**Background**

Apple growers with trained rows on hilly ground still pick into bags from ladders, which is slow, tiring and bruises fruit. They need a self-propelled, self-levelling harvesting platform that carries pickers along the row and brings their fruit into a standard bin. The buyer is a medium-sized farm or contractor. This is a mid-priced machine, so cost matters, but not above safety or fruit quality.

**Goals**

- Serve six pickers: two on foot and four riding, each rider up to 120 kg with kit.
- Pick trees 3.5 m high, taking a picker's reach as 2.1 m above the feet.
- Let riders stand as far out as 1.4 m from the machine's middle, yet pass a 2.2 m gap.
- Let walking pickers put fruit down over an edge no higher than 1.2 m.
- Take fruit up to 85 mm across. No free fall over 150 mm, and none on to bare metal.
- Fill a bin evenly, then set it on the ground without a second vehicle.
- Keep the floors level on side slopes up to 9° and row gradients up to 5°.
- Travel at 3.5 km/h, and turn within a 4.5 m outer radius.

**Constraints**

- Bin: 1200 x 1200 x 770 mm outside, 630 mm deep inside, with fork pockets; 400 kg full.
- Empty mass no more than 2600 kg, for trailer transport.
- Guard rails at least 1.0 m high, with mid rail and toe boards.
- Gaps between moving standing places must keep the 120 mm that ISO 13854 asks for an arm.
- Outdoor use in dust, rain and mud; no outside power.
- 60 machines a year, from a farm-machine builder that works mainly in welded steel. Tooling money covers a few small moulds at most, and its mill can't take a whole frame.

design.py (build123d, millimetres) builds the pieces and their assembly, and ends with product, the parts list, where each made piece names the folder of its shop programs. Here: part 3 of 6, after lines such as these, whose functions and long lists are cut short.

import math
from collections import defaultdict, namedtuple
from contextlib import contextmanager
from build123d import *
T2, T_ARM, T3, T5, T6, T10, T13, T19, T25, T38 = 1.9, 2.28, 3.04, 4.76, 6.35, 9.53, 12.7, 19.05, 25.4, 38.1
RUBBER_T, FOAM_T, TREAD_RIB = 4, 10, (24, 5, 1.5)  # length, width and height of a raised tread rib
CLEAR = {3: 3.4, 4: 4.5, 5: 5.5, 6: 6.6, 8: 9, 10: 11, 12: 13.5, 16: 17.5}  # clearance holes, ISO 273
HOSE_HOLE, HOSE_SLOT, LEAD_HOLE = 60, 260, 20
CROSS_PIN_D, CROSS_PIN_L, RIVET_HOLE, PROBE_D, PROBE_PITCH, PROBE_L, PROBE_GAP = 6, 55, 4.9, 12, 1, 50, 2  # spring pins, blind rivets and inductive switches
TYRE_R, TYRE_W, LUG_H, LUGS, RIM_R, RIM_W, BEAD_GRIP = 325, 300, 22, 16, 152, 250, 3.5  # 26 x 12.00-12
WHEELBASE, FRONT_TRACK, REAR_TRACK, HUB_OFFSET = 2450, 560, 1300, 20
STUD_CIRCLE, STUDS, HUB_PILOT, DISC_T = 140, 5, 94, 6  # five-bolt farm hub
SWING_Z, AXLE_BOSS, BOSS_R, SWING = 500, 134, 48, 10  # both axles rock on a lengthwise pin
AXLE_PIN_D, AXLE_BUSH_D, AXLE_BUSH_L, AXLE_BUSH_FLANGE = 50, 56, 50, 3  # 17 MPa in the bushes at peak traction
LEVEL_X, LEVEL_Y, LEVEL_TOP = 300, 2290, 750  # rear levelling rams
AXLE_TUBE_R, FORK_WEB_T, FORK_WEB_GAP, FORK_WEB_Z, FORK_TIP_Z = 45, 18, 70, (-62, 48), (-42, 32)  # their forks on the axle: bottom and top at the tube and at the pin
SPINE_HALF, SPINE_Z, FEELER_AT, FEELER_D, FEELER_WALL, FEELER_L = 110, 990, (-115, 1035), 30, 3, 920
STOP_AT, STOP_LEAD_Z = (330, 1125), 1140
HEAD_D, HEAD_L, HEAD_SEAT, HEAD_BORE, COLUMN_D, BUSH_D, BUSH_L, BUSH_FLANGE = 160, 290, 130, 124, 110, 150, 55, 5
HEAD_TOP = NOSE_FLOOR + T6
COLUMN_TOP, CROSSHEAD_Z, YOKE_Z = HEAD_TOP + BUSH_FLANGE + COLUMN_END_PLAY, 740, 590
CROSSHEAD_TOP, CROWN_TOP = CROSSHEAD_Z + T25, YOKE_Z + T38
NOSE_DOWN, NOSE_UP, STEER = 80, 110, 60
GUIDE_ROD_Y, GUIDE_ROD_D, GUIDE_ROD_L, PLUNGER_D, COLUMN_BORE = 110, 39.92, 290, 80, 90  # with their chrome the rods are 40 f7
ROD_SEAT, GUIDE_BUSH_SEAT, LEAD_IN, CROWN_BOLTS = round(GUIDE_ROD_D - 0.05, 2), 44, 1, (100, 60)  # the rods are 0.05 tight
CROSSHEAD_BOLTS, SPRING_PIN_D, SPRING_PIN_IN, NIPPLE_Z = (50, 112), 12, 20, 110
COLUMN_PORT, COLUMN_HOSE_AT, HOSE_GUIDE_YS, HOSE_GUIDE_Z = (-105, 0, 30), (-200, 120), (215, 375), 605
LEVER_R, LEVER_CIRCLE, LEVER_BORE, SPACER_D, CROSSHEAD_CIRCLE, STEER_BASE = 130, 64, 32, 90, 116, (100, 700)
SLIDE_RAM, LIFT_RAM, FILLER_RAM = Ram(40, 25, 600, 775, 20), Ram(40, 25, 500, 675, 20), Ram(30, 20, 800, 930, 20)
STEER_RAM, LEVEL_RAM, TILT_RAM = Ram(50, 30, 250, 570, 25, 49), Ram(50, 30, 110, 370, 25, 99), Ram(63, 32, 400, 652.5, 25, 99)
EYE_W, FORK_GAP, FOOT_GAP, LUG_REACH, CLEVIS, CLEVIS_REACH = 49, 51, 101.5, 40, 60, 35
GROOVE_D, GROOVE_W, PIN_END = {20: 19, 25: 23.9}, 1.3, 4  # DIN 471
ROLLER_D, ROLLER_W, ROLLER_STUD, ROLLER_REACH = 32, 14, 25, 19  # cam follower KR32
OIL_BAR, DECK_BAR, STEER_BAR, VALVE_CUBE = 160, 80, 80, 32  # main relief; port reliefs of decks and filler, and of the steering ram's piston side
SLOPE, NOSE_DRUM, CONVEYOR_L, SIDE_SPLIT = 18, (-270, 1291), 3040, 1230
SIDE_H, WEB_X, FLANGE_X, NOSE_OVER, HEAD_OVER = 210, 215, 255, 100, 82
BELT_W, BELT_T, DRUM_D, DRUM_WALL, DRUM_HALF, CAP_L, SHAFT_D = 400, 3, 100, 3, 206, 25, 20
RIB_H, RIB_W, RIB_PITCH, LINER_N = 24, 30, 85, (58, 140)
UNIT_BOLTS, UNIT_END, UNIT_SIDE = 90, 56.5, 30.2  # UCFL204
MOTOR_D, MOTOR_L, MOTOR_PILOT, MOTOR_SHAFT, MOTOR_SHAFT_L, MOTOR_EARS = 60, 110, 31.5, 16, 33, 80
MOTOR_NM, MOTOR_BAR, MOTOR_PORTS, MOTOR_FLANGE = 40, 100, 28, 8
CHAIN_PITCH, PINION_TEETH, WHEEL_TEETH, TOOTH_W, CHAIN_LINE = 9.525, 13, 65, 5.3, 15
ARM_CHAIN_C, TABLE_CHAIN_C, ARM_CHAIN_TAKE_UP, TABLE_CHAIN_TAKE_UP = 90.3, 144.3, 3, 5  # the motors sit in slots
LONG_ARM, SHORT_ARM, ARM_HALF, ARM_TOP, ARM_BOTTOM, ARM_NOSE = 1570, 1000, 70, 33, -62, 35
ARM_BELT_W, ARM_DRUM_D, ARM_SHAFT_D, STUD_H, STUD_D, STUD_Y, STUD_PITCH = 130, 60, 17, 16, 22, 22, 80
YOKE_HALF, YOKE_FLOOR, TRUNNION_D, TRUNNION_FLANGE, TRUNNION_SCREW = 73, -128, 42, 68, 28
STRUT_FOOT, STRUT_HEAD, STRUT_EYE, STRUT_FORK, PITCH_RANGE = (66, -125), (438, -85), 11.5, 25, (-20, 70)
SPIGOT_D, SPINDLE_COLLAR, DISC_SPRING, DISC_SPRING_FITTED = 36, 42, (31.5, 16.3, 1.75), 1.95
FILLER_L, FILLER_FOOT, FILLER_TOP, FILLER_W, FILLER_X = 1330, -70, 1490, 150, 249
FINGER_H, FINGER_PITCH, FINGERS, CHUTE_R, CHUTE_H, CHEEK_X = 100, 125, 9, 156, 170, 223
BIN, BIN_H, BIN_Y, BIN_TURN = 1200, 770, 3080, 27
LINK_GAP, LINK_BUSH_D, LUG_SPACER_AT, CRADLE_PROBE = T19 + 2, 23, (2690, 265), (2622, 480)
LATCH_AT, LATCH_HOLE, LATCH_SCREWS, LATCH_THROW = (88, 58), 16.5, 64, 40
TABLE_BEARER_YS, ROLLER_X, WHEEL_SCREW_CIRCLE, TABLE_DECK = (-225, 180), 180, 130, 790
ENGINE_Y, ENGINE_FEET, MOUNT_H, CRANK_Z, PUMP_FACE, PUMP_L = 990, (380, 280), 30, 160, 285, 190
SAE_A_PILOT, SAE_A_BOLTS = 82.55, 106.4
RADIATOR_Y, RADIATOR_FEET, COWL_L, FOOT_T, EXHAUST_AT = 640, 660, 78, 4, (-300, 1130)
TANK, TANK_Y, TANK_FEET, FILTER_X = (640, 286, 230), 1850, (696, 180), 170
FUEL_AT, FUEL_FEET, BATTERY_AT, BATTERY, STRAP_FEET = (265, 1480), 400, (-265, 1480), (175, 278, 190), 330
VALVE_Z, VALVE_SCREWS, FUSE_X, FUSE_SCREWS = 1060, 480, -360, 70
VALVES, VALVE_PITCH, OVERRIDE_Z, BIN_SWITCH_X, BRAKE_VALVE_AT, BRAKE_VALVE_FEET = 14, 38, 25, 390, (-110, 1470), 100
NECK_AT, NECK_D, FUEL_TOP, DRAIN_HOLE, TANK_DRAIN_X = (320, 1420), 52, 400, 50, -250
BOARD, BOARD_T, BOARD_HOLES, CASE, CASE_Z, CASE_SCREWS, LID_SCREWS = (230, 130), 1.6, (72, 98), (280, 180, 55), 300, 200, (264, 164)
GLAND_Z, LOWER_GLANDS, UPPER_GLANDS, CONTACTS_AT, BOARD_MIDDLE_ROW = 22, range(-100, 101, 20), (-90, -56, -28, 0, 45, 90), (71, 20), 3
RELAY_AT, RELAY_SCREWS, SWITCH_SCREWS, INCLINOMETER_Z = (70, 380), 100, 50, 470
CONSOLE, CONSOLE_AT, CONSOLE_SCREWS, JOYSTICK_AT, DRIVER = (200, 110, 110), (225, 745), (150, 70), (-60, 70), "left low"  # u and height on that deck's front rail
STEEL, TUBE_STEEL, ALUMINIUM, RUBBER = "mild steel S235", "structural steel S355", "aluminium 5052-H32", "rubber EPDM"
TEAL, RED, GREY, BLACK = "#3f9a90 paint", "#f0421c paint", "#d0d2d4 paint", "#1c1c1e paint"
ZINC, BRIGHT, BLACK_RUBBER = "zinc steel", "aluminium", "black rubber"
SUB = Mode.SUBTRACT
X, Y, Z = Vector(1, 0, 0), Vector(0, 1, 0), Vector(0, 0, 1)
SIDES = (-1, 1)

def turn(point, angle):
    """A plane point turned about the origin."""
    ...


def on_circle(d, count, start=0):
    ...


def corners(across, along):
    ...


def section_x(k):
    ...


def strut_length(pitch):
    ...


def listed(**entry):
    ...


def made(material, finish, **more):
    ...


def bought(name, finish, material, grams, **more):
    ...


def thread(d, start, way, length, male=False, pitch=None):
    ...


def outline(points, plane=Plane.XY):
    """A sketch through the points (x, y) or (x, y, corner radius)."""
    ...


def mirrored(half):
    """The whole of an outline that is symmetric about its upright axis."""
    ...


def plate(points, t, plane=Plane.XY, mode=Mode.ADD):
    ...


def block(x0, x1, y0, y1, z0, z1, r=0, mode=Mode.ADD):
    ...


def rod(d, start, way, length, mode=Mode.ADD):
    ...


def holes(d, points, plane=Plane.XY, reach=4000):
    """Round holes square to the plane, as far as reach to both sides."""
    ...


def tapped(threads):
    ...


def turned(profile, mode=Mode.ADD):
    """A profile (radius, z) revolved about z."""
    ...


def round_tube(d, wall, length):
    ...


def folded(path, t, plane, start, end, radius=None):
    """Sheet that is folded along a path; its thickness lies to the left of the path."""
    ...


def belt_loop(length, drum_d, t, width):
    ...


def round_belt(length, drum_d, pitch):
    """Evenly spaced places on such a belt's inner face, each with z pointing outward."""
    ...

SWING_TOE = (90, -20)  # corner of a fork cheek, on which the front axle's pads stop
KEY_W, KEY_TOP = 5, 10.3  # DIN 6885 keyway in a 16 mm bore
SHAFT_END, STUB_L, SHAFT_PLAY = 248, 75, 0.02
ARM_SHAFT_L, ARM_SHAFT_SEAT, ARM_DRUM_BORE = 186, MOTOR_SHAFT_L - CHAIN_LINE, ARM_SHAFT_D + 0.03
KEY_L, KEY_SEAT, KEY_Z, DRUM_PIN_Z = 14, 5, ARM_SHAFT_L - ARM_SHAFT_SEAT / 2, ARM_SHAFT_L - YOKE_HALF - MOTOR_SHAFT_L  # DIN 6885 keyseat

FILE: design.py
@made(STEEL, BLACK)
def make_tank_lid():
    length, wide, _ = TANK
    with BuildPart() as lid:
        block(-length / 2, length / 2, -wide / 2 - 5, wide / 2 + 5, 0, T10)
        holes(66, [(s * FILTER_X, 0) for s in SIDES])
        holes(8, [(x, y) for x, y in corners(2 * FILTER_X, 100)])
    return lid.part


@made(STEEL, BLACK)
def make_tank_end():
    length, wide, high = TANK
    with BuildPart() as end:
        folded([(0, high + 26), (0, 0), (45, 0)], T3, Plane.XZ, -wide / 2 - 8, wide / 2 + 8)
        holes(CLEAR[8], [((TANK_FEET[0] - length) / 2, s * TANK_FEET[1] / 2) for s in SIDES])
    return end.part


@made(STEEL, ZINC)
def make_battery_strap():
    half, high, foot = BATTERY[1] / 2 + 3, BATTERY[2], STRAP_FEET / 2 + 14
    with BuildPart() as strap:
        folded([(-foot, 0), (-half, 0), (-half, high), (half, high), (half, 0), (foot, 0)], T2, Plane.YZ, -20, 20)
        holes(CLEAR[8], [(0, s * STRAP_FEET / 2) for s in SIDES])
    return strap.part


BOARD_SCREWS = [(x * BOARD_HOLES[0] / 2, y * BOARD_HOLES[1] / 2) for x in (-3, -1, 1, 3) for y in SIDES]
BOARD_SCREWS += [(x * BOARD_HOLES[0] / 2, BOARD_MIDDLE_ROW) for x in (-3, 0, 3)]  # steady it against shaking; off centre, so that it fits one way only


@made("FR4", "green")
def make_valve_board():
    with BuildPart() as board:
        block(-BOARD[0] / 2, BOARD[0] / 2, -BOARD[1] / 2, BOARD[1] / 2, 0, BOARD_T)
        holes(3.2, BOARD_SCREWS)
    return board.part


# ---------------------------------------------------------------- bought: wheels and axles

@bought("lugged tubeless tyre 26 x 12.00-12, 12 ply, 1700 kg at 10 km/h and 4.5 bar", BLACK_RUBBER, "rubber NR", 19000)
def make_tyre():
    half, seat, base = TYRE_W / 2, RIM_W / 2, TYRE_R - LUG_H
    with BuildPart() as lug:
        plate([(-12, -14), (14, -14), (84, 75), (127, half + 5), (97, half + 5), (58, 78)], 130, Plane.YZ.offset(TYRE_R - 125))
        turned([(r, z) for z, r in mirrored([(half, 232), (half, TYRE_R - 42), (half - 24, TYRE_R - 11), (50, TYRE_R)])], Mode.INTERSECT)
    with BuildPart() as tyre:
        turned([(r, z) for z, r in mirrored([(seat, RIM_R - BEAD_GRIP), (seat, RIM_R + 18), (half - 6, 205), (half - 6, base - 45), (half - 18, base - 23), (half - 50, base - 4)])])
        add([(lug.part.mirror(Plane.XY) if k % 2 else lug.part).rotate(Axis.Z, 180 * k / LUGS + 4, transform=True) for k in range(2 * LUGS)])
    return tyre.part


@bought("steel wheel 10.50 x 12, five bolts on 140, pilot 94", "#c9cbcd paint", "steel", 9500)
def make_rim():
    seat, r = RIM_W / 2, RIM_R
    with BuildPart() as rim:
        turned([(r + 18, -seat), (r, -seat), (r, seat), (r + 18, seat), (r + 18, seat + 5), (r - 5, seat + 5), (r - 5, 85), (r - 24, 68), (r - 24, HUB_OFFSET + DISC_T + 12), (r - 36, HUB_OFFSET + DISC_T),
                (HUB_PILOT / 2, HUB_OFFSET + DISC_T), (HUB_PILOT / 2, HUB_OFFSET), (r - 5, HUB_OFFSET), (r - 5, -seat - 5), (r + 18, -seat - 5)])
        holes(CLEAR[16], on_circle(STUD_CIRCLE, STUDS))
    return rim.part


AXLES = "drive axle set, each with differential, 15:1 gearbox, 50 cm3 orbital motor, speed sensor and a spring brake with its own release port"
HUB_TAPS = [thread(16, (x, y, 0), -Z, 20) for x, y in on_circle(STUD_CIRCLE, STUDS)]
BOSS_TAPS = [thread(6, (BOSS_R, 0, SWING_Z - TYRE_R), -X, 21)]  # grease enters between the two bushes


def axle_housing(track):
    """Differential case with its round cover toward -y, its motor toward +y, and a boss for the rocking pin."""
    end, pin_z = track / 2 + HUB_OFFSET - 22, SWING_Z - TYRE_R
    rod(200, (0, -85, 0), Y, 170)
    revolve(outline([(0, -150), (42, -150), (70, -134), (88, -110), (88, -97), (104, -97), (104, -85), (0, -85)]), Axis.Y)
    for x, z in on_circle(192, 8, 22.5):
        rod(12, (x, -97, z), -Y, 6)
    revolve(outline(mirrored([(end, 0), (end, 62), (end - 60, 62), (end - 75, AXLE_TUBE_R), (150, AXLE_TUBE_R), (122, 66), (122, 82)])), Axis.X)
    for d, y, length in ((135, 85, 55), (100, 140, 120)):
        rod(d, (0, y, 0), Y, length)
    plate(mirrored([(BOSS_R, 70), (BOSS_R, pin_z + BOSS_R, 42)]), AXLE_BOSS, Plane.XZ.offset(-AXLE_BOSS / 2))
    holes(AXLE_BUSH_D, [(0, pin_z)], Plane.XZ)
    tapped(BOSS_TAPS)
    for side in SIDES:
        rod(50.1, (side * end, 0, 0), X * -side, 90, SUB)
        rod(62, (side * (end - 69.9), 0, 0), X * -side, 20.2, SUB)


@bought(AXLES, BLACK, "ductile iron", 82000, threads=BOSS_TAPS)
def make_front_axle():
    x, z = turn(SWING_TOE, -SWING)
    with BuildPart() as axle:
        axle_housing(FRONT_TRACK)
        for side in SIDES:  # stop pads
            block(side * x - 10, side * x + 10, -85, 85, 30, SWING_Z - TYRE_R + z)
    return axle.part


@bought(AXLES, BLACK, "ductile iron", 132000, threads=BOSS_TAPS)
def make_rear_axle():
    """Each levelling ram's fork stands between two upright webs, in which its full push of 31.4 kN makes under 70 MPa"""
    reach, half = WHEELBASE - LEVEL_Y, FORK_WEB_GAP / 2
    near, far = (reach + s * (FORK_GAP / 2 + T10) for s in SIDES)
    (bottom, top), (toe, brow) = FORK_WEB_Z, FORK_TIP_Z
    with BuildPart() as fork:
        plate([(-top, bottom, 44), (top, bottom), (far, toe), (far, brow), (near, brow), (top, top), (-top, top, 44)], FORK_WEB_GAP + 2 * FORK_WEB_T, Plane.YZ.offset(-half - FORK_WEB_T))
        for start, end in ((-top, near), (near + T10, far - T10)):
            block(-half, half, start, end, bottom, top, mode=SUB)
        holes(LEVEL_RAM.pin, [(0, 0)], Plane.XZ)
    with BuildPart() as axle:
        axle_housing(REAR_TRACK)
        with Locations(*[(side * LEVEL_X, 0) for side in SIDES]):
            add(fork.part)
    return axle.part


@bought(AXLES, BLACK, "steel", 7000, threads=HUB_TAPS)
def make_wheel_hub():
    with BuildPart() as hub:
        turned([(0, -112), (30, -112), (30, -92), (25, -92), (25, -20), (88, -20), (88, 0), (HUB_PILOT / 2 - 0.1, 0), (HUB_PILOT / 2 - 0.1, 43), (36, 55), (0, 55)])
        tapped(HUB_TAPS)
    return hub.part


COLUMN = "hydraulic suspension cylinder 90/80 x 190, on fabric guide bands for 8 kNm of bending, with ground barrel 110, head and rod flanges and holding valve"
COLUMN_L, COLUMN_GLAND, COLUMN_PISTON, ROD_FLANGE_T = COLUMN_TOP - CROSSHEAD_TOP, 90, 45, 20
COLUMN_TAPS = [thread(12, (x, y, 0), Z, 22) for x, y in corners(*CROSSHEAD_BOLTS)] + [thread(12, (x, y, COLUMN_L), -Z, 25) for x, y in on_circle(LEVER_CIRCLE, 4, 45)]
PLUNGER_TAPS = [thread(16, (x, y, 0), Z, ROD_FLANGE_T) for x, y in corners(*CROWN_BOLTS)]


@bought(COLUMN, BLACK, "steel", 17000, threads=COLUMN_TAPS)
def make_column_barrel():
    shoulder, r, top = HEAD_TOP - HEAD_L - BUSH_FLANGE - CROSSHEAD_TOP, COLUMN_D / 2 - 0.05, COLUMN_GLAND + COLUMN_PISTON + NOSE_DOWN + NOSE_UP
    gland, bore = PLUNGER_D / 2 + 0.05, COLUMN_BORE / 2
    with BuildPart() as barrel:
        turned([(gland, 0), (BUSH_D / 2, 0), (BUSH_D / 2, shoulder), (r, shoulder), (r, COLUMN_L - 1), (r - 1, COLUMN_L), (0, COLUMN_L), (0, top), (bore, top), (bore, COLUMN_GLAND), (gland, COLUMN_GLAND)])
        block(COLUMN_PORT[0], -60, -30, 30, COLUMN_PORT[2] - 18, COLUMN_PORT[2] + 18)  # holding valve with both ports
        tapped(COLUMN_TAPS)
        holes(SPRING_PIN_D, on_circle(CROSSHEAD_CIRCLE, 2, 90), reach=SPRING_PIN_IN + 2)
        holes(SPRING_PIN_D, on_circle(LEVER_CIRCLE, 4), Plane.XY.offset(COLUMN_L), SPRING_PIN_IN + 2)
    return barrel.part


@bought(COLUMN, "chrome", "steel", 17000, threads=PLUNGER_TAPS)
def make_column_rod():
    piston = CROSSHEAD_TOP - CROWN_TOP + COLUMN_GLAND + NOSE_UP
    with BuildPart() as plunger:
        rod(BUSH_D, (0, 0, 0), Z, ROD_FLANGE_T)
        rod(PLUNGER_D, (0, 0, 0), Z, piston)
        rod(COLUMN_BORE - 0.1, (0, 0, piston), Z, COLUMN_PISTON)
        tapped(PLUNGER_TAPS)
    return plunger.part


@bought("flanged composite bush 40 x 44 x 26, flange 53", "bronze", "bronze and PTFE on steel", 58)
def make_guide_bush():
    bore, seat = 20.05, GUIDE_BUSH_SEAT / 2 + 0.03  # pressed in, it closes to 40.04
    with BuildPart() as bush:
        turned([(bore, -24), (seat, -24), (seat, 0), (26.5, 0), (26.5, 2), (bore, 2)])
    return bush.part


@bought("flanged bronze bush 50 x 56 x 50, flange 70, with grease grooves", "bronze", "bronze", 260)
def make_axle_bush():
    bore, seat, end = AXLE_PIN_D / 2 + 0.05, AXLE_BUSH_D / 2 + 0.03, AXLE_BUSH_FLANGE - AXLE_BUSH_L
    with BuildPart() as bush:
        turned([(bore, end), (seat - 1, end), (seat, end + 1), (seat, 0), (35, 0), (35, AXLE_BUSH_FLANGE), (bore + 1, AXLE_BUSH_FLANGE), (bore, AXLE_BUSH_FLANGE - 1)])
    return bush.part


@bought("composite bush 20 x 23 x 20", "bronze", "bronze and PTFE on steel", 15)
def make_link_bush():
    bore, seat = 10.04, LINK_BUSH_D / 2 + 0.025
    with BuildPart() as bush:
        turned([(bore, -10), (seat, -10), (seat, 10), (bore, 10)])
    return bush.part


LATCH = "spring bolt 16, throw 40, flange-mounted, with a notch that holds it open"


@bought(LATCH, ZINC, "steel", 420)
def make_latch_body():
    with BuildPart() as body:
        block(-LATCH_SCREWS / 2 - 12, LATCH_SCREWS / 2 + 12, -20, 20, 0, 6, 6)
        rod(30, (0, 0, 0), Z, LATCH_THROW + 30)
        holes(16.2, [(0, 0)])
        rod(22.2, (0, 0, 10), Z, LATCH_THROW + 10, SUB)
        holes(CLEAR[8], on_circle(LATCH_SCREWS, 2))
    return body.part


@bought(LATCH, ZINC, "steel", 330)
def make_latch_bolt():
    """It reaches into a fork pocket, behind the bin's middle foot."""
    top = LATCH_THROW + 32
    with BuildPart() as bolt:
        turned([(0, -62), (6, -62), (8, -60), (8, 10), (11, 10), (11, 20), (8, 20), (8, top), (20, top + 12), (20, top + 24, 6), (0, top + 24)])
    return bolt.part


def spring_pin(length):
    r = SPRING_PIN_D / 2
    turned([(r - 2.5, 0), (r - 1.2, 0), (r, 2.2), (r, length - 2.2), (r - 1.2, length), (r - 2.5, length)])
    block(-0.7, 0.7, -r, 0, 0, length, mode=SUB)


@bought("slotted spring pin ISO 8752 12 x 90, heavy duty, 104 kN", "blackened spring steel", "spring steel", 50)
def make_long_spring_pin():
    with BuildPart() as part:
        spring_pin(90)
    return part.part


@bought("slotted spring pin ISO 8752 12 x 45, heavy duty, 104 kN", "blackened spring steel", "spring steel", 25)
def make_short_spring_pin():
    with BuildPart() as part:
        spring_pin(45)
    return part.part


@bought("slotted spring pin ISO 8752 6 x 55, heavy duty, 26 kN", "blackened spring steel", "spring steel", 7.5)
def make_cross_pin():
    r, half = CROSS_PIN_D / 2, CROSS_PIN_L / 2
    with BuildPart() as part:
        turned([(r - 1.2, -half), (r - 0.5, -half), (r, 1 - half), (r, half - 1), (r - 0.5, half), (r - 1.2, half)])
        block(-0.4, 0.4, -r, 0, -half, half, mode=SUB)
    return part.part


@bought("parallel key DIN 6885 A 5 x 5 x 14", "steel", "steel C45", 2.5)
def make_shaft_key():
    with BuildPart() as key:
        with BuildSketch(Plane.YZ):
            SlotOverall(KEY_L, KEY_W, rotation=90)
        extrude(amount=KEY_W)
    return key.part


@bought("blind rivet 4.8 x 14, aluminium, head 12", BRIGHT, "aluminium", 1.2, set=True)
def make_rivet():
    grip = RUBBER_T + 2 * T_ARM
    with BuildPart() as rivet:
        turned([(0, -grip - 3), (2.4, -grip - 3), (3.4, -grip), (2.4, -grip), (2.4, 0), (6, 0), (3, 1.6), (0, 1.6)])
    return rivet.part

@bought("low-head shoulder screw 8 x 8.5, M5, head 16", ZINC, "steel", 8, threads=[thread(5, (0, 0, 0), -Z, 4.5, True)])
def make_shutter_stud():
    with BuildPart() as stud:
        turned([(0, -4.5), (2.5, -4.5), (2.5, 0), (4, 0), (4, 8.5), (8, 8.5), (8, 11.5), (0, 11.5)])
        key_socket(4, 11.5, 2.5)
    return stud.part


@bought("star knob 50 with stud M10 x 65", "black plastic", "PA6 on steel", 70, threads=[thread(10, (0, 0, 0), -Z, 65, True)])
def make_star_knob():
    with BuildPart() as knob:
        turned([(0, -65), (5, -65), (5, 0), (10, 0), (10, 14), (25, 18), (25, 32, 5), (0, 32)])
        holes(16, on_circle(56, 6))
    return knob.part


@bought("magnetic drain plug M12 with bonded seal", ZINC, "steel", 22, threads=[thread(12, (0, 0, 0), -Z, 10, True)])
def make_drain_plug():
    with BuildPart() as plug:
        turned([(0, -10), (6, -10), (6, 0), (11, 0), (11, 3), (0, 3)])
        hexagon(17, 3, 6)
    return plug.part


@bought("straight cone-head grease nipple M6, 7 across flats", ZINC, "steel", 3.1, threads=[thread(6, (0, 0, 0), -Z, 5.5, True)])
def make_grease_nipple():
    with BuildPart() as nipple:
        turned([(0, -5.5), (3, -5.5), (3, 3), (2.2, 5), (2.2, 6), (3.25, 7.5), (3.25, 8.5), (2, 10.5), (0, 10.5)])
        hexagon(7, 0, 3)
    return nipple.part


# ---------------------------------------------------------------- bought: rams, motors, bearings, chains, belts

def ram_name(ram):
    return f"welded hydraulic cylinder {ram.bore}/{ram.rod} x {ram.stroke}, {ram.closed} closed, {'cross tubes' if ram.foot else 'block ends'} for {ram.pin} mm pins, holding valve, 180 bar" + ", stroke sensor" * (ram == STEER_RAM)


def ram_valve(ram):
    return Pos(ram.bore / 2 + 5 + VALVE_CUBE / 2, 0, ram.pin + 52)


def ram_eye(ram, width, outward):
    if ram.foot:
        rod(ram.pin + 16, (0, -width / 2, 0), Y, width)
    else:
        with BuildPart(Plane.XY.offset(6 * outward), mode=Mode.PRIVATE) as end:
            Box(CLEVIS, EYE_W, CLEVIS - 12)
            chamfer(end.edges().filter_by(Axis.Y, reverse=True), 5)
        add(end.part)
    holes(ram.pin, [(0, 0)], Plane.XZ)


def ram_barrel(ram):
    """Along z from its pin, which lies along y; the holding valve with both ports sits on +x."""
    r, floor = ram.bore / 2, ram.pin + 22
    gland = floor + 25 + ram.stroke
    end = ram.closed - ram.pin - 20
    turned([(0, floor - 8), (r + 5, floor - 8), (r + 5, end), (ram.rod / 2 + 0.05, end), (ram.rod / 2 + 0.05, gland), (r, gland), (r, floor), (0, floor)])
    rod(ram.rod, (0, 0, 0), Z, floor - 8)
    ram_eye(ram, ram.foot, -1)
    with Locations(ram_valve(ram) * Pos(-2, 0, 0)):
        Box(VALVE_CUBE + 4, VALVE_CUBE, VALVE_CUBE)
    rod(8, (r + 10, 0, floor + 30), Z, gland - floor - 45)  # pipe to the rod side
    rod(18, (r + 1, 0, gland - 15), X, 15)


def ram_rod(ram):
    """Along -z from its pin."""
    length = ram.closed - ram.pin - 22
    rod(ram.rod, (0, 0, 0), -Z, length)
    rod(ram.bore - 0.1, (0, 0, -length), Z, 25)
    ram_eye(ram, EYE_W, 1)


@bought(ram_name(SLIDE_RAM), BLACK, "steel", 4900)
def make_slide_ram_barrel():
    with BuildPart() as barrel:
        ram_barrel(SLIDE_RAM)
    return barrel.part


@bought(ram_name(SLIDE_RAM), "chrome", "steel", 3200)
def make_slide_ram_rod():
    with BuildPart() as piston:
        ram_rod(SLIDE_RAM)
    return piston.part


@bought(ram_name(LIFT_RAM), BLACK, "steel", 4300)
def make_lift_ram_barrel():
    with BuildPart() as barrel:
        ram_barrel(LIFT_RAM)
    return barrel.part


@bought(ram_name(LIFT_RAM), "chrome", "steel", 2800)
def make_lift_ram_rod():
    with BuildPart() as piston:
        ram_rod(LIFT_RAM)
    return piston.part


@bought(ram_name(FILLER_RAM), BLACK, "steel", 4100)
def make_filler_ram_barrel():
    with BuildPart() as barrel:
        ram_barrel(FILLER_RAM)
    return barrel.part


@bought(ram_name(FILLER_RAM), "chrome", "steel", 2500)
def make_filler_ram_rod():
    with BuildPart() as piston:
        ram_rod(FILLER_RAM)
    return piston.part


@bought(ram_name(STEER_RAM), BLACK, "steel", 3900)
def make_steering_ram_barrel():
    with BuildPart() as barrel:
        ram_barrel(STEER_RAM)
    return barrel.part


@bought(ram_name(STEER_RAM), "chrome", "steel", 2900)
def make_steering_ram_rod():
    with BuildPart() as piston:
        ram_rod(STEER_RAM)
    return piston.part


@bought(ram_name(LEVEL_RAM), BLACK, "steel", 3300)
def make_levelling_ram_barrel():
    with BuildPart() as barrel:
        ram_barrel(LEVEL_RAM)
    return barrel.part


@bought(ram_name(LEVEL_RAM), "chrome", "steel", 2500)
def make_levelling_ram_rod():
    with BuildPart() as piston:
        ram_rod(LEVEL_RAM)
    return piston.part


@bought(ram_name(TILT_RAM), BLACK, "steel", 8600)
def make_tilt_ram_barrel():
    with BuildPart() as barrel:
        ram_barrel(TILT_RAM)
    return barrel.part


@bought(ram_name(TILT_RAM), "chrome", "steel", 4500)
def make_tilt_ram_rod():
    with BuildPart() as piston:
        ram_rod(TILT_RAM)
    return piston.part


MOTOR = "orbital hydraulic motor 32 cm3, 16 mm keyed shaft, oval flange, G3/8 end ports, high-pressure shaft seal, 40 Nm at its cross-port relief of 100 bar"


@bought(MOTOR, BLACK, "cast iron", 2000)
def make_motor():
    """Its face lies at z = 0; the ports are in its far end."""
    with BuildPart() as motor:
        turned([(0, -MOTOR_L), (MOTOR_D / 2 - 3, -MOTOR_L), (MOTOR_D / 2, 3 - MOTOR_L), (MOTOR_D / 2, 0), (MOTOR_PILOT / 2, 0), (MOTOR_PILOT / 2, 3), (0, 3)])
        plate([(49, -8, 6), (49, 8, 6), (0, 36, 30), (-49, 8, 6), (-49, -8, 6), (0, -36, 30)], MOTOR_FLANGE, Plane.XY.offset(-MOTOR_FLANGE))
        turned([(0, -40.1), (12, -40.1), (12, -29.9), (8.05, -29.9), (8.05, 3), (0, 3)], SUB)
        holes(CLEAR[6], on_circle(MOTOR_EARS, 2))
    return motor.part


@bought(MOTOR, "steel", "steel", 135)
def make_motor_shaft():
    r = MOTOR_SHAFT / 2 - 0.01
    with BuildPart() as shaft:
        turned([(0, -40), (11.9, -40), (11.9, -30), (r, -30), (r, MOTOR_SHAFT_L), (0, MOTOR_SHAFT_L)])
        block(0, 10, 0.02 - KEY_W / 2, KEY_W / 2 - 0.02, 14, MOTOR_SHAFT_L - 2)
    return shaft.part


def tip_radius(teeth):
    return CHAIN_PITCH / 2 / math.sin(math.pi / teeth) + 1.9


def chain_teeth(teeth):
    """Teeth with straight flanks"""
    tip, pitch = tip_radius(teeth), 360 / teeth
    plate([turn((r, 0), (k + share) * pitch) for k in range(teeth) for r, share in ((tip - 5, -0.36), (tip, -0.09), (tip, 0.09), (tip - 5, 0.36))], TOOTH_W)


SPROCKET_SCREW_Z = 12


@bought("sprocket 06B-1, 13 teeth, short hub, bore 16 with keyway and M6 hole", "blackened steel", "steel", 75, threads=[thread(6, (-14, 0, SPROCKET_SCREW_Z), X, 6)])
def make_sprocket():
    with BuildPart() as sprocket:
        chain_teeth(PINION_TEETH)
        rod(28, (0, 0, 0), Z, ARM_SHAFT_SEAT)
        holes(MOTOR_SHAFT, [(0, 0)])
        block(0, KEY_TOP, -KEY_W / 2, KEY_W / 2, 0, ARM_SHAFT_SEAT, mode=SUB)
        rod(6, (0, 0, SPROCKET_SCREW_Z), -X, 15, SUB)
    return sprocket.part


WHEEL_HUB_H = MOTOR_SHAFT_L + 2 - CHAIN_LINE


@bought("chain wheel 06B-1, 65 teeth, ring hub with four bolt holes", "blackened steel", "steel", 2100)
def make_chain_wheel():
    with BuildPart() as wheel:
        chain_teeth(WHEEL_TEETH)
        rod(155, (0, 0, -1), Z, WHEEL_HUB_H + 1)
        holes(105, [(0, 0)])
        holes(CLEAR[8], on_circle(WHEEL_SCREW_CIRCLE, 4))
    return wheel.part


def chain(teeth, centres):
    """A chain from a wheel at the origin to a pinion on +x, as one band of side plates"""
    big, small = tip_radius(teeth), tip_radius(PINION_TEETH)
    lean = 90 - math.degrees(math.asin((big - small) / centres))
    for grow, half, mode in ((2.2, 5.4, Mode.ADD), (-6, 5.4, SUB), (0.05, 2.86, SUB)):
        (ax, ay), (bx, by) = turn((big + grow, 0), lean), turn((small + grow, 0), lean)
        with BuildSketch(Plane.XY.offset(TOOTH_W / 2)) as loop:
            with BuildLine():
                ThreePointArc((ax, ay), (-big - grow, 0), (ax, -ay))
                Line((ax, -ay), (centres + bx, -by))
                ThreePointArc((centres + bx, -by), (centres + small + grow, 0), (centres + bx, by))
                Line((centres + bx, by), (ax, ay))
            make_face()
        extrude(loop.sketch, amount=half, both=True, mode=mode)


@bought("roller chain 06B-1, 32 pitches", "steel", "steel", 125)
def make_arm_chain():
    with BuildPart() as loop:
        chain(PINION_TEETH, ARM_CHAIN_C)
    return loop.part


@bought("roller chain 06B-1, 74 pitches", "steel", "steel", 290)
def make_table_chain():
    with BuildPart() as loop:
        chain(WHEEL_TEETH, TABLE_CHAIN_C)
    return loop.part


UNIT = "two-bolt flange bearing, size 204, with grub screws"


@bought(UNIT, "#4a6f6c paint", "cast iron", 390)
def make_bearing_housing():
    with BuildPart() as housing:
        plate([(56.5, -8, 9), (56.5, 8, 9), (0, 33, 30), (-56.5, 8, 9), (-56.5, -8, 9), (0, -33, 30)], 12)
        rod(56, (0, 0, 0), Z, 25.5)
        holes(28.3, [(0, 0)])
        rod(36, (0, 0, 10.95), Z, 8.1, SUB)
        holes(12, on_circle(UNIT_BOLTS, 2))
    return housing.part


@bought(UNIT, "steel", "bearing steel 100Cr6", 72)
def make_bearing_insert():
    with BuildPart() as insert:
        turned([(10, 2.3), (14.1, 2.3), (14.1, 11), (17.9, 11), (17.9, 19), (14.1, 19), (14.1, 33.3), (10, 33.3)])
    return insert.part


@bought("cam follower KR32, stud M12 x 1.5", "steel", "bearing steel 100Cr6", 100, threads=[thread(12, (0, 0, 13 - ROLLER_STUD), -Z, 13, True, 1.5)])
def make_roller():
    """Stud and turning ring as one piece"""
    with BuildPart() as roller:
        turned([(0, -ROLLER_STUD), (6, -ROLLER_STUD), (6, 0), (11, 0), (11, 1), (ROLLER_D / 2, 1), (ROLLER_D / 2, 1 + ROLLER_W), (0, 1 + ROLLER_W)])
        key_socket(6, 1 + ROLLER_W, 5)
    return roller.part


def strut_name(force, yields):
    return f"lockable gas spring 10/28, stroke 200, flat eyes, release lever, {force} N, with overload valves that let it yield both ways at {yields} N"


# Lowered fully and full of fruit, a deck arm leans on its strut with 400 N and a front arm with 890 N.
STRUT, FRONT_STRUT = strut_name(250, 650), strut_name(500, 1500)


def strut_tube():
    """Along -z from the eye on the arm."""
    stroke = strut_length(PITCH_RANGE[1]) - strut_length(PITCH_RANGE[0])
    turned([(0, -42), (14, -42), (14, -290), (5.05, -290), (5.05, -70 - stroke), (12.5, -70 - stroke), (12.5, -55), (0, -55)])
    plate(mirrored([(9, -43), (9, 9, 8)]), STRUT_EYE, Plane.XZ.offset(-STRUT_EYE / 2))
    holes(8.1, [(0, 0)], Plane.XZ)


def strut_rod():
    length = strut_length(PITCH_RANGE[0]) - 55
    rod(10, (0, 0, 8), Z, length - 8)
    rod(24.9, (0, 0, length), -Z, 15)
    plate(mirrored([(9, -9, 8), (9, 38)]), STRUT_EYE, Plane.XZ.offset(-STRUT_EYE / 2))
    block(-4, 4, -60, 0, 28, 32)  # release lever
    holes(8.1, [(0, 0)], Plane.XZ)


@bought(STRUT, "black", "steel", 350)
def make_strut_tube():
    with BuildPart() as tube:
        strut_tube()
    return tube.part


@bought(STRUT, "chrome", "steel", 260)
def make_strut_rod():
    with BuildPart() as strut:
        strut_rod()
    return strut.part


@bought(FRONT_STRUT, "black", "steel", 350)
def make_front_strut_tube():
    with BuildPart() as tube:
        strut_tube()
    return tube.part


@bought(FRONT_STRUT, "chrome", "steel", 260)
def make_front_strut_rod():
    with BuildPart() as strut:
        strut_rod()
    return strut.part


def studded_belt(length):
    belt_loop(length, ARM_DRUM_D, 2, ARM_BELT_W)
    with BuildPart(mode=Mode.PRIVATE) as stud:
        extrude(outline(on_circle(STUD_D, 6, 30)), amount=STUD_H + 1, taper=11)
    with Locations(*[place * Pos(0, y, 1) for place in round_belt(length, ARM_DRUM_D, STUD_PITCH) for y in (-STUD_Y, STUD_Y)]):
        add(stud.part)


@bought("studded food-grade belt 130 x 3330, spliced", "#2f6f5e plastic", "rubber NBR", 1200)
def make_long_belt():
    with BuildPart() as belt:
        studded_belt(LONG_ARM)
    return belt.part


@bought("studded food-grade belt 130 x 2190, spliced", "#2f6f5e plastic", "rubber NBR", 790)
def make_short_belt():
    with BuildPart() as belt:
        studded_belt(SHORT_ARM)
    return belt.part


@bought("food-grade belt 400 x 6375 with hollow cross ribs, spliced, stretched 0.3 %", "#2d6f9f plastic", "rubber NBR", 14000)
def make_ribbed_belt():
    with BuildPart() as rib:
        plate(mirrored([(RIB_W / 2, 0.5), (RIB_W / 2 - 3, RIB_H - 6), (RIB_W / 2 - 6.5, RIB_H), (3, BELT_T + RIB_H)]), BELT_W - 4, Plane.XZ.offset(2 - BELT_W / 2))
    with BuildPart() as belt:
        belt_loop(CONVEYOR_L, DRUM_D, BELT_T, BELT_W)
        with Locations(*round_belt(CONVEYOR_L, DRUM_D, RIB_PITCH)):
            add(rib.part)
    return belt.part


@bought("food-grade belt 400 x 2975 with rows of soft fingers, spliced", "#1f5a40 plastic", "rubber NBR", 6500)
def make_finger_belt():
    with BuildPart() as belt:
        belt_loop(FILLER_L, DRUM_D, BELT_T, BELT_W)
        with Locations(*[place * Pos(0, 0, 1) for place in round_belt(FILLER_L, DRUM_D, FINGER_PITCH)]):
            with GridLocations(0, 44, 1, FINGERS):
                Box(8, 10, FINGER_H, align=(Align.CENTER, Align.CENTER, Align.MIN))
    return belt.part


def holder_taps(half):
    return [thread(6, (0, s * half, 0), Y * -s, 14) for s in SIDES]


def bristle_root(half, mode=Mode.ADD):
    plate(mirrored([(3, -11), (5.5, -4)]), 2 * half - 32, Plane.XZ.offset(16 - half), mode)


def brush_holder(half):
    block(-11, 11, -half, half, -11, 11)
    bristle_root(half, SUB)
    tapped(holder_taps(half))


def bristles(holder_half, half, length):
    bristle_root(holder_half)
    block(-3, 3, -half, half, -length, -11)
    with Locations((0, 0, -length)):
        with GridLocations(0, 12, 1, int(half / 6) - 1):
            Box(6, 1.5, 2 * length - 50, mode=SUB)


ARM_BRUSH, HEAD_BRUSH = "strip brush 146 long in a tapped aluminium holder", "strip brush 510 long in a tapped aluminium holder"


@bought(ARM_BRUSH, BRIGHT, "aluminium", 150, threads=holder_taps(YOKE_HALF))
def make_arm_brush_holder():
    with BuildPart() as holder:
        brush_holder(YOKE_HALF)
    return holder.part


@bought(ARM_BRUSH, "black plastic", "PA6", 40)
def make_arm_bristles():
    with BuildPart() as curtain:
        bristles(YOKE_HALF, 66, 135)
    return curtain.part


@bought(HEAD_BRUSH, BRIGHT, "aluminium", 550, threads=holder_taps(FLANGE_X))
def make_head_brush_holder():
    with BuildPart() as holder:
        brush_holder(FLANGE_X)
    return holder.part


@bought(HEAD_BRUSH, "black plastic", "PA6", 140)
def make_head_bristles():
    with BuildPart() as curtain:
        bristles(FLANGE_X, BELT_W / 2, 130)
    return curtain.part


@bought("roller brush 170 x 400, three rows of soft bristles, with a 20 mm journal and a keyed 16 mm socket", "#1e62b0 plastic", "PA6 on steel", 2600)
def make_outlet_brush():
    with BuildPart() as brush:
        rod(36, (0, 0, 9 - CHEEK_X), Z, 2 * CHEEK_X - 18)
        with PolarLocations(50, 3):  # fruit to 95 mm passes under the core, between two rows
            with Locations(*[(0, 0, z) for z in range(-180, 181, 40)]):
                Box(70, 8, 36)
        rod(SHAFT_D - 0.06, (0, 0, CHEEK_X + 33 - STUB_L), Z, STUB_L, SUB)
        rod(MOTOR_SHAFT, (0, 0, -CHEEK_X), Z, 35, SUB)
        block(0, KEY_TOP, -KEY_W / 2, KEY_W / 2, -CHEEK_X, 35 - CHEEK_X, mode=SUB)
    return brush.part


@bought("plastic fruit bin 1200 x 1200 x 770", "#3c8c2c plastic", "HDPE", 42000, prop=True)
def make_bin():
    half = BIN / 2
    with BuildPart() as crate:
        block(-half, half, -half, half, 0, BIN_H, 60)
        block(35 - half, half - 35, 35 - half, half - 35, 140, BIN_H, 30, SUB)
        with PolarLocations(half, 4):
            with Locations(*[(0, s * 275, z) for s in SIDES for z in (280, 490)]):
                Box(44, 420, 190, mode=SUB)  # panels between the posts
            with Locations(*[(0, s * 275, z) for s in SIDES for z in (630, 675, 720)]):
                Box(44, 420, 32, mode=SUB)
            with Locations(*[(0, s * 275, 70) for s in SIDES]):
                Box(BIN, 400, 90, mode=SUB)  # fork pockets
            with Locations(*[(0, s * y, z) for s in SIDES for y in range(125, 450, 60) for z in (280, 490)]):
                Box(80, 12, 140, mode=SUB)  # vents
    return crate.part


# ---------------------------------------------------------------- bought: power pack and electrics

def pump_taps(z):
    return [thread(10, (s * SAE_A_BOLTS / 2, 0, z), -Z, 20) for s in SIDES]


MUFFLER_X, MUFFLER_Z = -170, 390
ENGINE_TAPS = [thread(10, (s * SAE_A_BOLTS / 2, PUMP_FACE, CRANK_Z), -Y, 20) for s in SIDES] + [thread(8, (MUFFLER_X, s * 40, MUFFLER_Z), X, 18) for s in SIDES]


@bought("three-cylinder diesel engine 0.9 l, 18 kW, with fan, air filter, starter, 12 V 40 A alternator and SAE A bell housing", "#44525f paint", "cast iron", 96000, threads=ENGINE_TAPS)
def make_engine():
    with BuildPart() as engine:
        block(-110, 110, -170, 170, -15, 80, 25)  # sump
        block(-125, 125, -190, 190, 80, 340, 20)
        block(-95, 95, -180, 180, 340, 430, 15)  # head
        block(-65, 65, -170, 170, 430, 490, 30)
        for y in (-ENGINE_FEET[1] / 2, ENGINE_FEET[1] / 2):
            block(-ENGINE_FEET[0] / 2 - 28, ENGINE_FEET[0] / 2 + 28, y - 28, y + 28, 0, 10, 12)
        holes(CLEAR[10], corners(*ENGINE_FEET))
        rod(300, (0, 190, CRANK_Z), Y, 70)  # flywheel housing
        rod(170, (0, 260, CRANK_Z), Y, PUMP_FACE - 260)
        rod(SAE_A_PILOT + 0.05, (0, PUMP_FACE, CRANK_Z), -Y, 8, SUB)
        rod(120, (0, -190, CRANK_Z), -Y, 25)
        rod(80, (0, -190, 270), -Y, 65)
        for k in range(6):  # fan
            with Locations(Pos(0, -240, 270) * Rot(0, 60 * k, 0) * Pos(0, 0, 95) * Rot(0, 0, 25)):
                Box(62, 3, 135)
        rod(110, (165, -200, 330), Y, 130)  # alternator
        rod(80, (155, -40, 200), Y, 150)  # starter
        rod(120, (140, -40, 440), Y, 230)  # air filter
        block(MUFFLER_X, -95, -130, 130, MUFFLER_Z - 28, MUFFLER_Z + 28, 10)
        tapped(ENGINE_TAPS)
    return engine.part


@bought("exhaust silencer with flange and down pipe", "steel", "steel", 5500)
def make_silencer():
    x, y = EXHAUST_AT[0] - MUFFLER_X, EXHAUST_AT[1] - ENGINE_Y
    with BuildPart() as silencer:
        block(-8, 0, -55, 55, -25, 25)
        rod(38, (-8, 0, 0), -X, 14 - x)
        rod(34, (x, 0, 0), -Z, 100)
        rod(120, (x, -110, -110), Y, y + 150)
        rod(38, (x, y, -110), -Z, MUFFLER_Z - 30)
        holes(CLEAR[8], [(s * 40, 0) for s in SIDES], Plane.YZ, 10)
    return silencer.part


@bought("rubber engine mount 50 x 30, stud M10 x 28 and tapped M10", BLACK_RUBBER, "steel and rubber", 160, threads=[thread(10, (0, 0, 0), -Z, 28, True), thread(10, (0, 0, MOUNT_H), -Z, 12)])
def make_engine_mount():
    with BuildPart() as mount:
        turned([(0, -28), (5, -28), (5, 0), (25, 0), (25, MOUNT_H), (5, MOUNT_H), (5, MOUNT_H - 12), (0, MOUNT_H - 12)])
    return mount.part


def pump_flange():
    plate([(66, -12, 10), (66, 12, 10), (0, 56, 45), (-66, 12, 10), (-66, -12, 10), (0, -56, 45)], 14)
    rod(SAE_A_PILOT, (0, 0, 0), -Z, 6)
    holes(CLEAR[10], on_circle(SAE_A_BOLTS, 2))


@bought("variable piston pump 18 cm3, closed loop with charge pump, 12 V proportional control, SAE A through drive", BLACK, "cast iron", 14000, threads=pump_taps(PUMP_L))
def make_travel_pump():
    with BuildPart() as pump:
        pump_flange()
        rod(76, (0, 0, 14), Z, 50)
        block(-72, 72, -65, 85, 64, PUMP_L, 15)
        rod(40, (-110, 62, 120), X, 220)
        rod(SAE_A_PILOT + 0.05, (0, 0, PUMP_L), -Z, 8, SUB)
        tapped(pump_taps(PUMP_L))
    return pump.part


@bought("gear pump 8 cm3, SAE A, 160 bar", BRIGHT, "aluminium", 3200)
def make_gear_pump():
    with BuildPart() as pump:
        pump_flange()
        block(-38, 38, -50, 50, 14, 105, 18)
    return pump.part


@bought("radiator with oil cooler and fan cowl, 600 x 390", BLACK, "aluminium", 16000)
def make_radiator():
    with BuildPart() as radiator:
        block(-RADIATOR_FEET / 2 - 18, RADIATOR_FEET / 2 + 18, -25, 25, 0, FOOT_T)
        block(-300, 300, -35, 35, FOOT_T, 490, 8)
        with Locations((0, -35, 270)):
            with GridLocations(24, 0, 23, 1):
                Box(10, 12, 360, mode=SUB)
        rod(360, (0, 35, 300), Y, COWL_L)
        rod(350, (0, 35, 300), Y, COWL_L, SUB)
        holes(CLEAR[8], on_circle(RADIATOR_FEET, 2))
    return radiator.part


FUEL_SPOUT = (NECK_AT[0] - FUEL_AT[0], NECK_AT[1] - FUEL_AT[1], FUEL_TOP)
SPOUT_TAPS = [thread(NECK_D, FUEL_SPOUT, -Z, 30, pitch=3)]


@bought("diesel tank 22 l with threaded spout and level sender", "black plastic", "HDPE", 3000, threads=SPOUT_TAPS)
def make_fuel_tank():
    with BuildPart() as tank:
        block(-30, 30, -FUEL_FEET / 2 - 16, FUEL_FEET / 2 + 16, 0, FOOT_T)
        block(-95, 95, -175, 175, 0, FUEL_TOP - 40, 30)
        rod(76, FUEL_SPOUT, -Z, 40)
        holes(CLEAR[8], on_circle(FUEL_FEET, 2, 90))
        tapped(SPOUT_TAPS)
    return tank.part


@bought("screw-in fuel filler neck 52 x 285 with seal and vented cap", "black plastic", "HDPE", 260, threads=[thread(NECK_D, (0, 0, 0), -Z, 25, True, 3)])
def make_fuel_neck():
    r, top = NECK_D / 2, 285
    with BuildPart() as neck:
        turned([(r - 4, -25), (r, -25), (r, top), (36, top), (36, top + 22, 5), (0, top + 22), (0, top + 16), (r - 4, top + 16)])
    return neck.part


@bought("brake valve 3/2, 12 V 0.9 A, open to the tank without current, with hand pump for towing", BRIGHT, "aluminium", 900)
def make_brake_valve():
    with BuildPart() as valve:
        block(-20, 20, -BRAKE_VALVE_FEET / 2 - 12, BRAKE_VALVE_FEET / 2 + 12, 0, FOOT_T)
        block(-25, 25, -32, 32, 0, 70)
        rod(36, (0, 0, 70), Z, 50)
        holes(CLEAR[8], on_circle(BRAKE_VALVE_FEET, 2, 90))
    return valve.part


@bought("starter battery 12 V 70 Ah", "black plastic", "PP and lead", 18000)
def make_battery():
    wide, long, high = BATTERY
    with BuildPart() as battery:
        block(-wide / 2, wide / 2, -long / 2, long / 2, 0, high, 6)
        for side in SIDES:
            rod(18, (55, side * 105, high), Z, 18)
            block(side * 35 - 14.8, side * 35 + 14.8, -85, 85, high, high + 6, 4)  # cell covers
    return battery.part


@bought("tank-top oil filter 60 l/min with flange seal, filler, dipstick and breather", BRIGHT, "aluminium", 1100)
def make_oil_filter():
    with BuildPart() as oil_filter:
        block(-14, 14, -62, 62, 0, 10, 10)
        turned([(0, -190), (32.5, -190), (32.5, 0), (39, 0), (39, 45), (30, 55), (0, 55)])
        holes(CLEAR[8], on_circle(100, 2, 90))
    return oil_filter.part


def back_taps(d, apart, angle=0):
    return [thread(d, (x, y, 0), Z, 2 * d + 2) for x, y in on_circle(apart, 2, angle)]


@bought("valve bank, 14 sections with 12 V 0.9 A coils, relief 160 bar, port reliefs, flow controls and hand overrides", "#35383b paint", "cast iron", 42000, threads=back_taps(8, VALVE_SCREWS))
def make_valve_bank():
    with BuildPart() as bank:
        block(-285, 285, -45, 45, 0, 80)
        with Locations((0, 0, 100)):
            with GridLocations(VALVE_PITCH, 0, VALVES, 1):
                Box(34, 70, 40)
                Cylinder(15, 170, rotation=(90, 0, 0))
        for k in range(VALVES):  # push-pull overrides
            rod(12, (section_x(k), OVERRIDE_Z, 0), -Z, 35)
        tapped(back_taps(8, VALVE_SCREWS))
    return bank.part


@bought("fuse box 12 V with battery isolator, 150 A main fuse, 15 A branch fuse and starter relay", "black plastic", "PA6", 900, threads=back_taps(5, FUSE_SCREWS, 90))
def make_fuse_box():
    with BuildPart() as box:
        block(-50, 50, -70, 70, 0, 55, 8)
        rod(40, (0, 0, 0), -Z, 14)
        block(-19, 19, -5, 5, -34, -14)
        tapped(back_taps(5, FUSE_SCREWS, 90))
    return box.part


BOSS_TOP = 16
CASE_TAPS = back_taps(5, CASE_SCREWS) + [thread(3, (x, y, BOSS_TOP), -Z, 9) for x, y in BOARD_SCREWS] + [thread(4, (x, y, CASE[2]), -Z, 12) for x, y in corners(*LID_SCREWS)]


@bought("die-cast box 280 x 180 x 55, IP66, with seventeen cable glands", "grey paint", "aluminium", 1200, threads=CASE_TAPS)
def make_controller_case():
    x, y, high = CASE[0] / 2, CASE[1] / 2, CASE[2]
    with BuildPart() as case:
        block(-x, x, -y, y, 0, high, 8)
        block(3 - x, x - 3, 3 - y, y - 3, 3, high, 5, SUB)
        for d, points, top in ((13, corners(*LID_SCREWS), high), (7, BOARD_SCREWS, BOSS_TOP), (12, on_circle(CASE_SCREWS, 2), 13)):
            for point in points:
                rod(d, (*point, 0), Z, top)
        for side, glands, bore in ((-1, LOWER_GLANDS, 8), (1, UPPER_GLANDS, 15)):
            for gland in glands:
                rod(bore + 9, (-gland, side * y, GLAND_Z), Y * side, 18)
                rod(bore, (-gland, side * (y - 4), GLAND_Z), Y * side, 24, SUB)
        tapped(CASE_TAPS)
    return case.part


@bought("lid with gasket for the die-cast box 280 x 180", "grey paint", "aluminium", 520)
def make_controller_lid():
    with BuildPart() as lid:
        block(-CASE[0] / 2, CASE[0] / 2, -CASE[1] / 2, CASE[1] / 2, 0, 4, 8)
        holes(CLEAR[4], corners(*LID_SCREWS))
    return lid.part


CONSOLE_TAPS = [thread(5, (x, y, 0), Z, 12) for x, y in corners(*CONSOLE_SCREWS)]


@bought("driver's console 12 V, IP65, with CAN display, sprung two-axis joystick with enabling trigger, key switch and two-contact stop button", "dark grey plastic", "ASA", 1600, threads=CONSOLE_TAPS)
def make_console():
    """Its back lies at z = 0; the display and the joystick look along y"""
    x, top, deep = CONSOLE[0] / 2, CONSOLE[1] / 2, CONSOLE[2]
    with BuildPart() as console:
        block(-x, x, -top, top, 0, deep, 10)
        block(-20, 80, top - 2, top, 35, deep - 10, mode=SUB)
        for d, start, length in ((44, 0, 18), (12, 0, 50), (30, 50, 70)):  # boot, stem and grip
            rod(d, (JOYSTICK_AT[0], top + start, JOYSTICK_AT[1]), Y, length)
        rod(40, (50, 0, deep), Z, 25)
        rod(24, (-20, 0, deep), Z, 12)
        tapped(CONSOLE_TAPS)
    return console.part


@bought("safety relay 12 V, two channels with cross-fault detection, two monitored force-guided contacts in series, 20 A inductive", "yellow plastic", "PA6", 600, threads=back_taps(5, RELAY_SCREWS, 90))
def make_safety_relay():
    with BuildPart() as relay:
        block(-40, 40, -70, 70, 0, 45, 5)
        tapped(back_taps(5, RELAY_SCREWS, 90))
    return relay.part


@bought("inductive switch M12 x 1, 12 V, range 4 mm, with plug", "steel", "brass", 30, threads=[thread(PROBE_D, (0, 0, PROBE_L - 10), -Z, PROBE_L - 10, True, PROBE_PITCH)])
def make_position_switch():
    """Its face lies at z = 0; it is set with threadlocker."""
    with BuildPart() as switch:
        rod(PROBE_D, (0, 0, 0), Z, PROBE_L - 10)
        hexagon(10, PROBE_L - 10, 10)
    return switch.part


@bought("junction box 120 x 100 x 70, IP65, with terminals, a 12 V CAN input module for four switches, and seven glands", "light grey plastic", "ASA", 380, threads=back_taps(5, SWITCH_SCREWS))
def make_junction_box():
    with BuildPart() as box:
        block(-58, 58, -48, 48, 0, 55, 8)
        block(-60, 60, -50, 50, 55, 70, 10)
        tapped(back_taps(5, SWITCH_SCREWS))
    return box.part


@bought("two-axis inclinometer 12 V, CAN", "black plastic", "PA6", 200, threads=back_taps(5, SWITCH_SCREWS, 90))
def make_inclinometer():
    with BuildPart() as sensor:
        block(-25, 25, -38, 38, 0, 28, 6)
        tapped(back_taps(5, SWITCH_SCREWS, 90))
    return sensor.part


@bought("deck switch box 12 V, IP65, with two sprung toggles, an enabling button and a latching two-contact stop button", "#e3df9a plastic", "ABS", 300, threads=back_taps(5, SWITCH_SCREWS))
def make_deck_switch():
    with BuildPart() as box:
        block(-45, 45, -40, 40, 0, 45, 6)
        for x in (-22, 22):
            rod(14, (x, 14, 45), Z, 18)
        rod(28, (0, -18, 45), Z, 16)
        rod(12, (32, -24, 45), Z, 5)
        tapped(back_taps(5, SWITCH_SCREWS))
    return box.part


@bought("ultrasonic fruit level sensor 12 V", "#d9b21c plastic", "PBT", 120, threads=back_taps(5, SWITCH_SCREWS))
def make_level_sensor():
    with BuildPart() as sensor:
        block(-35, 35, -14, 14, 0, 26, 4)
        rod(18, (0, -14, 13), -Y, 12)
        tapped(back_taps(5, SWITCH_SCREWS))
    return sensor.part


@bought("satellite receiver with cellular modem 12 V, CAN", "white plastic", "ASA", 700, threads=back_taps(6, 30, 90))
def make_antenna():
    with BuildPart() as antenna:
        block(-55, 55, -32, 40, 0, 120, 14)
        tapped(back_taps(6, 30, 90))
    return antenna.part


STOP_STATION = "mushroom stop button in a sealed box, latching, two opening contacts"


@bought(STOP_STATION, "yellow plastic", "ABS", 125)
def make_stop_box():
    screws = [(s * 20, s * 27) for s in SIDES]
    with BuildPart() as box:
        block(-34, 34, -34, 34, 0, 53, 5)
        rod(29.5, (0, 0, 53), Z, 11)
        rod(18, (0, 0, 50), Z, 14, SUB)
        holes(CLEAR[4], screws)
        holes(9, screws, Plane.XY.offset(53), 49)
        holes(LEAD_HOLE + 1, [(0, STOP_LEAD_Z - STOP_AT[1])], reach=4)  # rear entry
    return box.part


@bought(STOP_STATION, "red plastic", "PA6", 14)
def make_stop_button():
    with BuildPart() as button:
        turned([(0, 56), (9, 56), (9, 73), (20, 73), (20, 92, 9), (0, 92)])
    return button.part


# ---------------------------------------------------------------- bought: fasteners and ball bearings

@bought("ball lock pin 16 x 80 with button head", ZINC, "steel", 195)
def make_height_pin():
    """Without its balls"""
    with BuildPart() as lock_pin:
        turned([(0, -22), (14, -22), (14, 0), (7.97, 0), (7.97, 92.5), (6, 94.5), (0, 94.5)])
    return lock_pin.part


@bought("ribbed plug for square tube 35 x 2.5", "light grey plastic", "LDPE", 8)
def make_tube_plug():
    with BuildPart() as plug:
        block(-17.5, 17.5, -17.5, 17.5, 0, 4, 5)
        block(-15, 15, -15, 15, -14, 0, 2.5)
    return plug.part


@bought("ribbed plug for round tube 30 x 3", BLACK_RUBBER, RUBBER, 6)
def make_round_plug():
    r, grip = FEELER_D / 2, FEELER_D / 2 - FEELER_WALL + 0.35
    with BuildPart() as plug:
        turned([(0, -12), (grip - 1, -12), (grip, -10), (grip, 0), (r, 0), (r, 4, 2), (0, 4)])
    return plug.part


@bought("push-in cable grommet for a 20 mm hole", BLACK_RUBBER, RUBBER, 2)
def make_grommet():
    seat = LEAD_HOLE / 2 + 0.3
    with BuildPart() as grommet:
        turned([(7.8, -9), (seat - 1, -9), (seat, -7), (seat, 0), (13, 0), (13, 2), (7.8, 2)])
    return grommet.part


@bought("push-in hose grommet for a 60 mm hole", BLACK_RUBBER, RUBBER, 12)
def make_hose_grommet():
    seat, bore = HOSE_HOLE / 2 + 0.3, HOSE_HOLE / 2 - 2.2
    with BuildPart() as grommet:
        turned([(bore, -12), (seat - 1, -12), (seat, -10), (seat, 0), (seat + 4, 0), (seat + 4, 2), (bore, 2)])
    return grommet.part


@bought("push-in hose grommet for a slot 260 x 60", BLACK_RUBBER, RUBBER, 35)
def make_slot_grommet():
    with BuildPart() as grommet:
        for grow, start, end, mode in ((0.6, -12, 0, Mode.ADD), (8, 0, 2, Mode.ADD), (-4.4, -12, 2, SUB)):
            with BuildSketch(Plane.XY.offset(start)):
                SlotOverall(HOSE_SLOT + grow, HOSE_HOLE + grow)
            extrude(amount=end - start, mode=mode)
    return grommet.part


@bought("disc spring DIN 2093 A, 31.5 x 16.3 x 1.75, 2.45 free, 3870 N", "blackened spring steel", "spring steel", 7.8)
def make_disc_spring():
    """At its fitted height, 0.5 flatter than free, to which the lock nut is set."""
    outside, inside, t = DISC_SPRING
    with BuildPart() as disc:
        turned([(outside / 2, 0), (outside / 2, t), (inside / 2, DISC_SPRING_FITTED), (inside / 2, DISC_SPRING_FITTED - t)])
    return disc.part


@listed(bought="ISO7089 M16")
def make_spindle_washer():
    with BuildPart() as washer:
        round_tube(30, 6.5, 3)
    return washer.part


@listed(bought="ISO4032 M12x1.5")
def make_roller_nut():
    with BuildPart() as nut:
        hexagon(18, 0, 10.8)
        holes(12, [(0, 0)])
    return nut.part


@bought("shoulder screw ISO 7379 8 x 25, M6", "blackened steel", "steel", 17, threads=[thread(6, (0, 0, -STRUT_FORK), -Z, 11, True)])
def make_shoulder_screw():
    with BuildPart() as screw:
        turned([(0, -STRUT_FORK - 11), (3, -STRUT_FORK - 11), (3, -STRUT_FORK), (4, -STRUT_FORK), (4, 0), (6.5, 0), (6.5, 5.5), (0, 5.5)])
        key_socket(4, 5.5, 3.3)
    return screw.part


@bought("cup square bolt DIN 603 M6 x 25", ZINC, "steel", 9, threads=[thread(6, (0, 0, -7), -Z, 18, True)])
def make_coach_bolt():
    with BuildPart() as bolt:
        turned([(0, -25), (3, -25), (3, 0), (8, 0), (8, 0.8), (5.5, 2.6), (2.5, 3.5), (0, 3.5)])
        block(-3.1, 3.1, -3.1, 3.1, -4, 0)
    return bolt.part


@bought("eye bolt DIN 580 M8", ZINC, "steel", 60, threads=[thread(8, (0, 0, 0), -Z, 13, True)])
def make_eye_bolt():
    with BuildPart() as eye:
        turned([(0, -13), (4, -13), (4, 0), (10, 0), (10, 5), (7, 8), (0, 8)])
        with Locations(Plane.YZ.location * Pos(0, 19)):
            Torus(14, 4)
    return eye.part


def circlip(d):
    """Without its lugs"""
    round_tube(GROOVE_D[d] + 5.6, 2.8, 1.2)
    block(-1.8, 1.8, -d, 0, 0, 1.2, mode=SUB)


@bought("retaining ring for a 20 mm shaft, DIN 471", "blackened spring steel", "spring steel", 1.3)
def make_small_circlip():
    with BuildPart() as ring:
        circlip(20)
    return ring.part


@bought("retaining ring for a 25 mm shaft, DIN 471", "blackened spring steel", "spring steel", 1.9)
def make_large_circlip():
    with BuildPart() as ring:
        circlip(25)
    return ring.part


def hexagon(flats, z, height, mode=Mode.ADD):
    plate(on_circle(flats / math.cos(math.pi / 6), 6), height, Plane.XY.offset(z), mode)


def key_socket(flats, top, depth):
    hexagon(flats, top - depth, depth, SUB)


STANDARDS = {"Bolt": "ISO4017", "Cap screw": "ISO4762", "Button screw": "ISO7380", "Set screw": "ISO4026", "Lock nut": "ISO7040"}
HEX_HEAD = {6: (10, 4), 8: (13, 5.3), 10: (16, 6.4), 12: (18, 7.5), 16: (24, 10)}  # across flats, height
CAP_HEAD = {3: (5.5, 2.5), 4: (7, 3), 6: (10, 5), 10: (16, 8), 12: (18, 10), 16: (24, 14)}  # diameter, key
BUTTON_HEAD = {4: (7.6, 2.2, 2.5), 5: (9.5, 2.75, 3), 6: (10.5, 3.3, 4)}  # diameter, height, key
LOCK_NUT = {6: (10, 5.2, 7), 8: (13, 6.8, 9.2), 10: (16, 8.4, 11.4), 16: (24, 14.8, 19.6)}  # across flats, hexagon, overall
BALL_BEARINGS = {"6003": (17, 22.8, 35, 10), "6205": (25, 33.6, 52, 15)}  # bore, over the inner ring, outside, width


def make_bolt(d, length):
    with BuildPart() as bolt:
        hexagon(HEX_HEAD[d][0], 0, HEX_HEAD[d][1])
        rod(d, (0, 0, 0), -Z, length)
    return bolt.part


def make_cap_screw(d, length):
    with BuildPart() as screw:
        rod(CAP_HEAD[d][0], (0, 0, 0), Z, d)
        rod(d, (0, 0, 0), -Z, length)
        key_socket(CAP_HEAD[d][1], d, 0.55 * d)
    return screw.part


def make_button_screw(d, length):
    head, high, key = BUTTON_HEAD[d]
    with BuildPart() as screw:
        turned([(0, -length), (d / 2, -length), (d / 2, 0), (head / 2, 0), (head / 2, 0.2 * high), (0.38 * head, 0.7 * high), (0.24 * head, high), (0, high)])
        key_socket(key, high, 0.6 * high)
    return screw.part


def make_set_screw(d, length):
    with BuildPart() as screw:
        turned([(0, -length), (d / 2 - 1.5, -length), (d / 2, 1.5 - length), (d / 2, 0), (0, 0)])
        key_socket(d / 2, 0, d / 3)
    return screw.part


def make_lock_nut(d):
    flats, high, overall = LOCK_NUT[d]
    with BuildPart() as nut:
        hexagon(flats, 0, high)
        rod(0.9 * flats, (0, 0, 0), Z, overall)
        holes(d, [(0, 0)])
    return nut.part


def make_inner_ring(number):
    bore, race, _, wide = BALL_BEARINGS[number]
    with BuildPart() as ring:
        round_tube(race, (race - bore) / 2, wide)
    return ring.part


def make_outer_ring(number):
    _, race, outside, wide = BALL_BEARINGS[number]
    with BuildPart() as ring:
        round_tube(outside, (outside - race) / 2 - 0.3, wide)
    return ring.part


# ---------------------------------------------------------------- lay-out: each copy is placed, joined and listed in the order of assembly

CHASSIS, REAR_AXLE = "chassis", "rear axle"
PLACES, BODIES = defaultdict(list), defaultdict(list, {REAR_AXLE: []})
JOINS, JOINTS, STOPS, LOOPS, COUPLES, FOLLOWERS, DRIVES, TOOLS, CARRIES, WHEELS, CABLES, ORDER = ([] for _ in range(12))
FRAMES, BENCHES, PORTS, BARRELS = [Location()], [ORDER], {}, {}
HAND = {-1: "right", 1: "left"}


def here(point):
    return list((FRAMES[-1] * Pos(*point)).position)

def heading(way):
    return list((FRAMES[-1] * Pos(*way)).position - FRAMES[-1].position)


def at(point, z=Z, x=None):
    """A place, given by where a piece's origin lies and where its z and x point."""
    return Plane(origin=point, z_dir=z, x_dir=x or (Y if abs(z.X) > 0.999 else X - z * z.X)).location
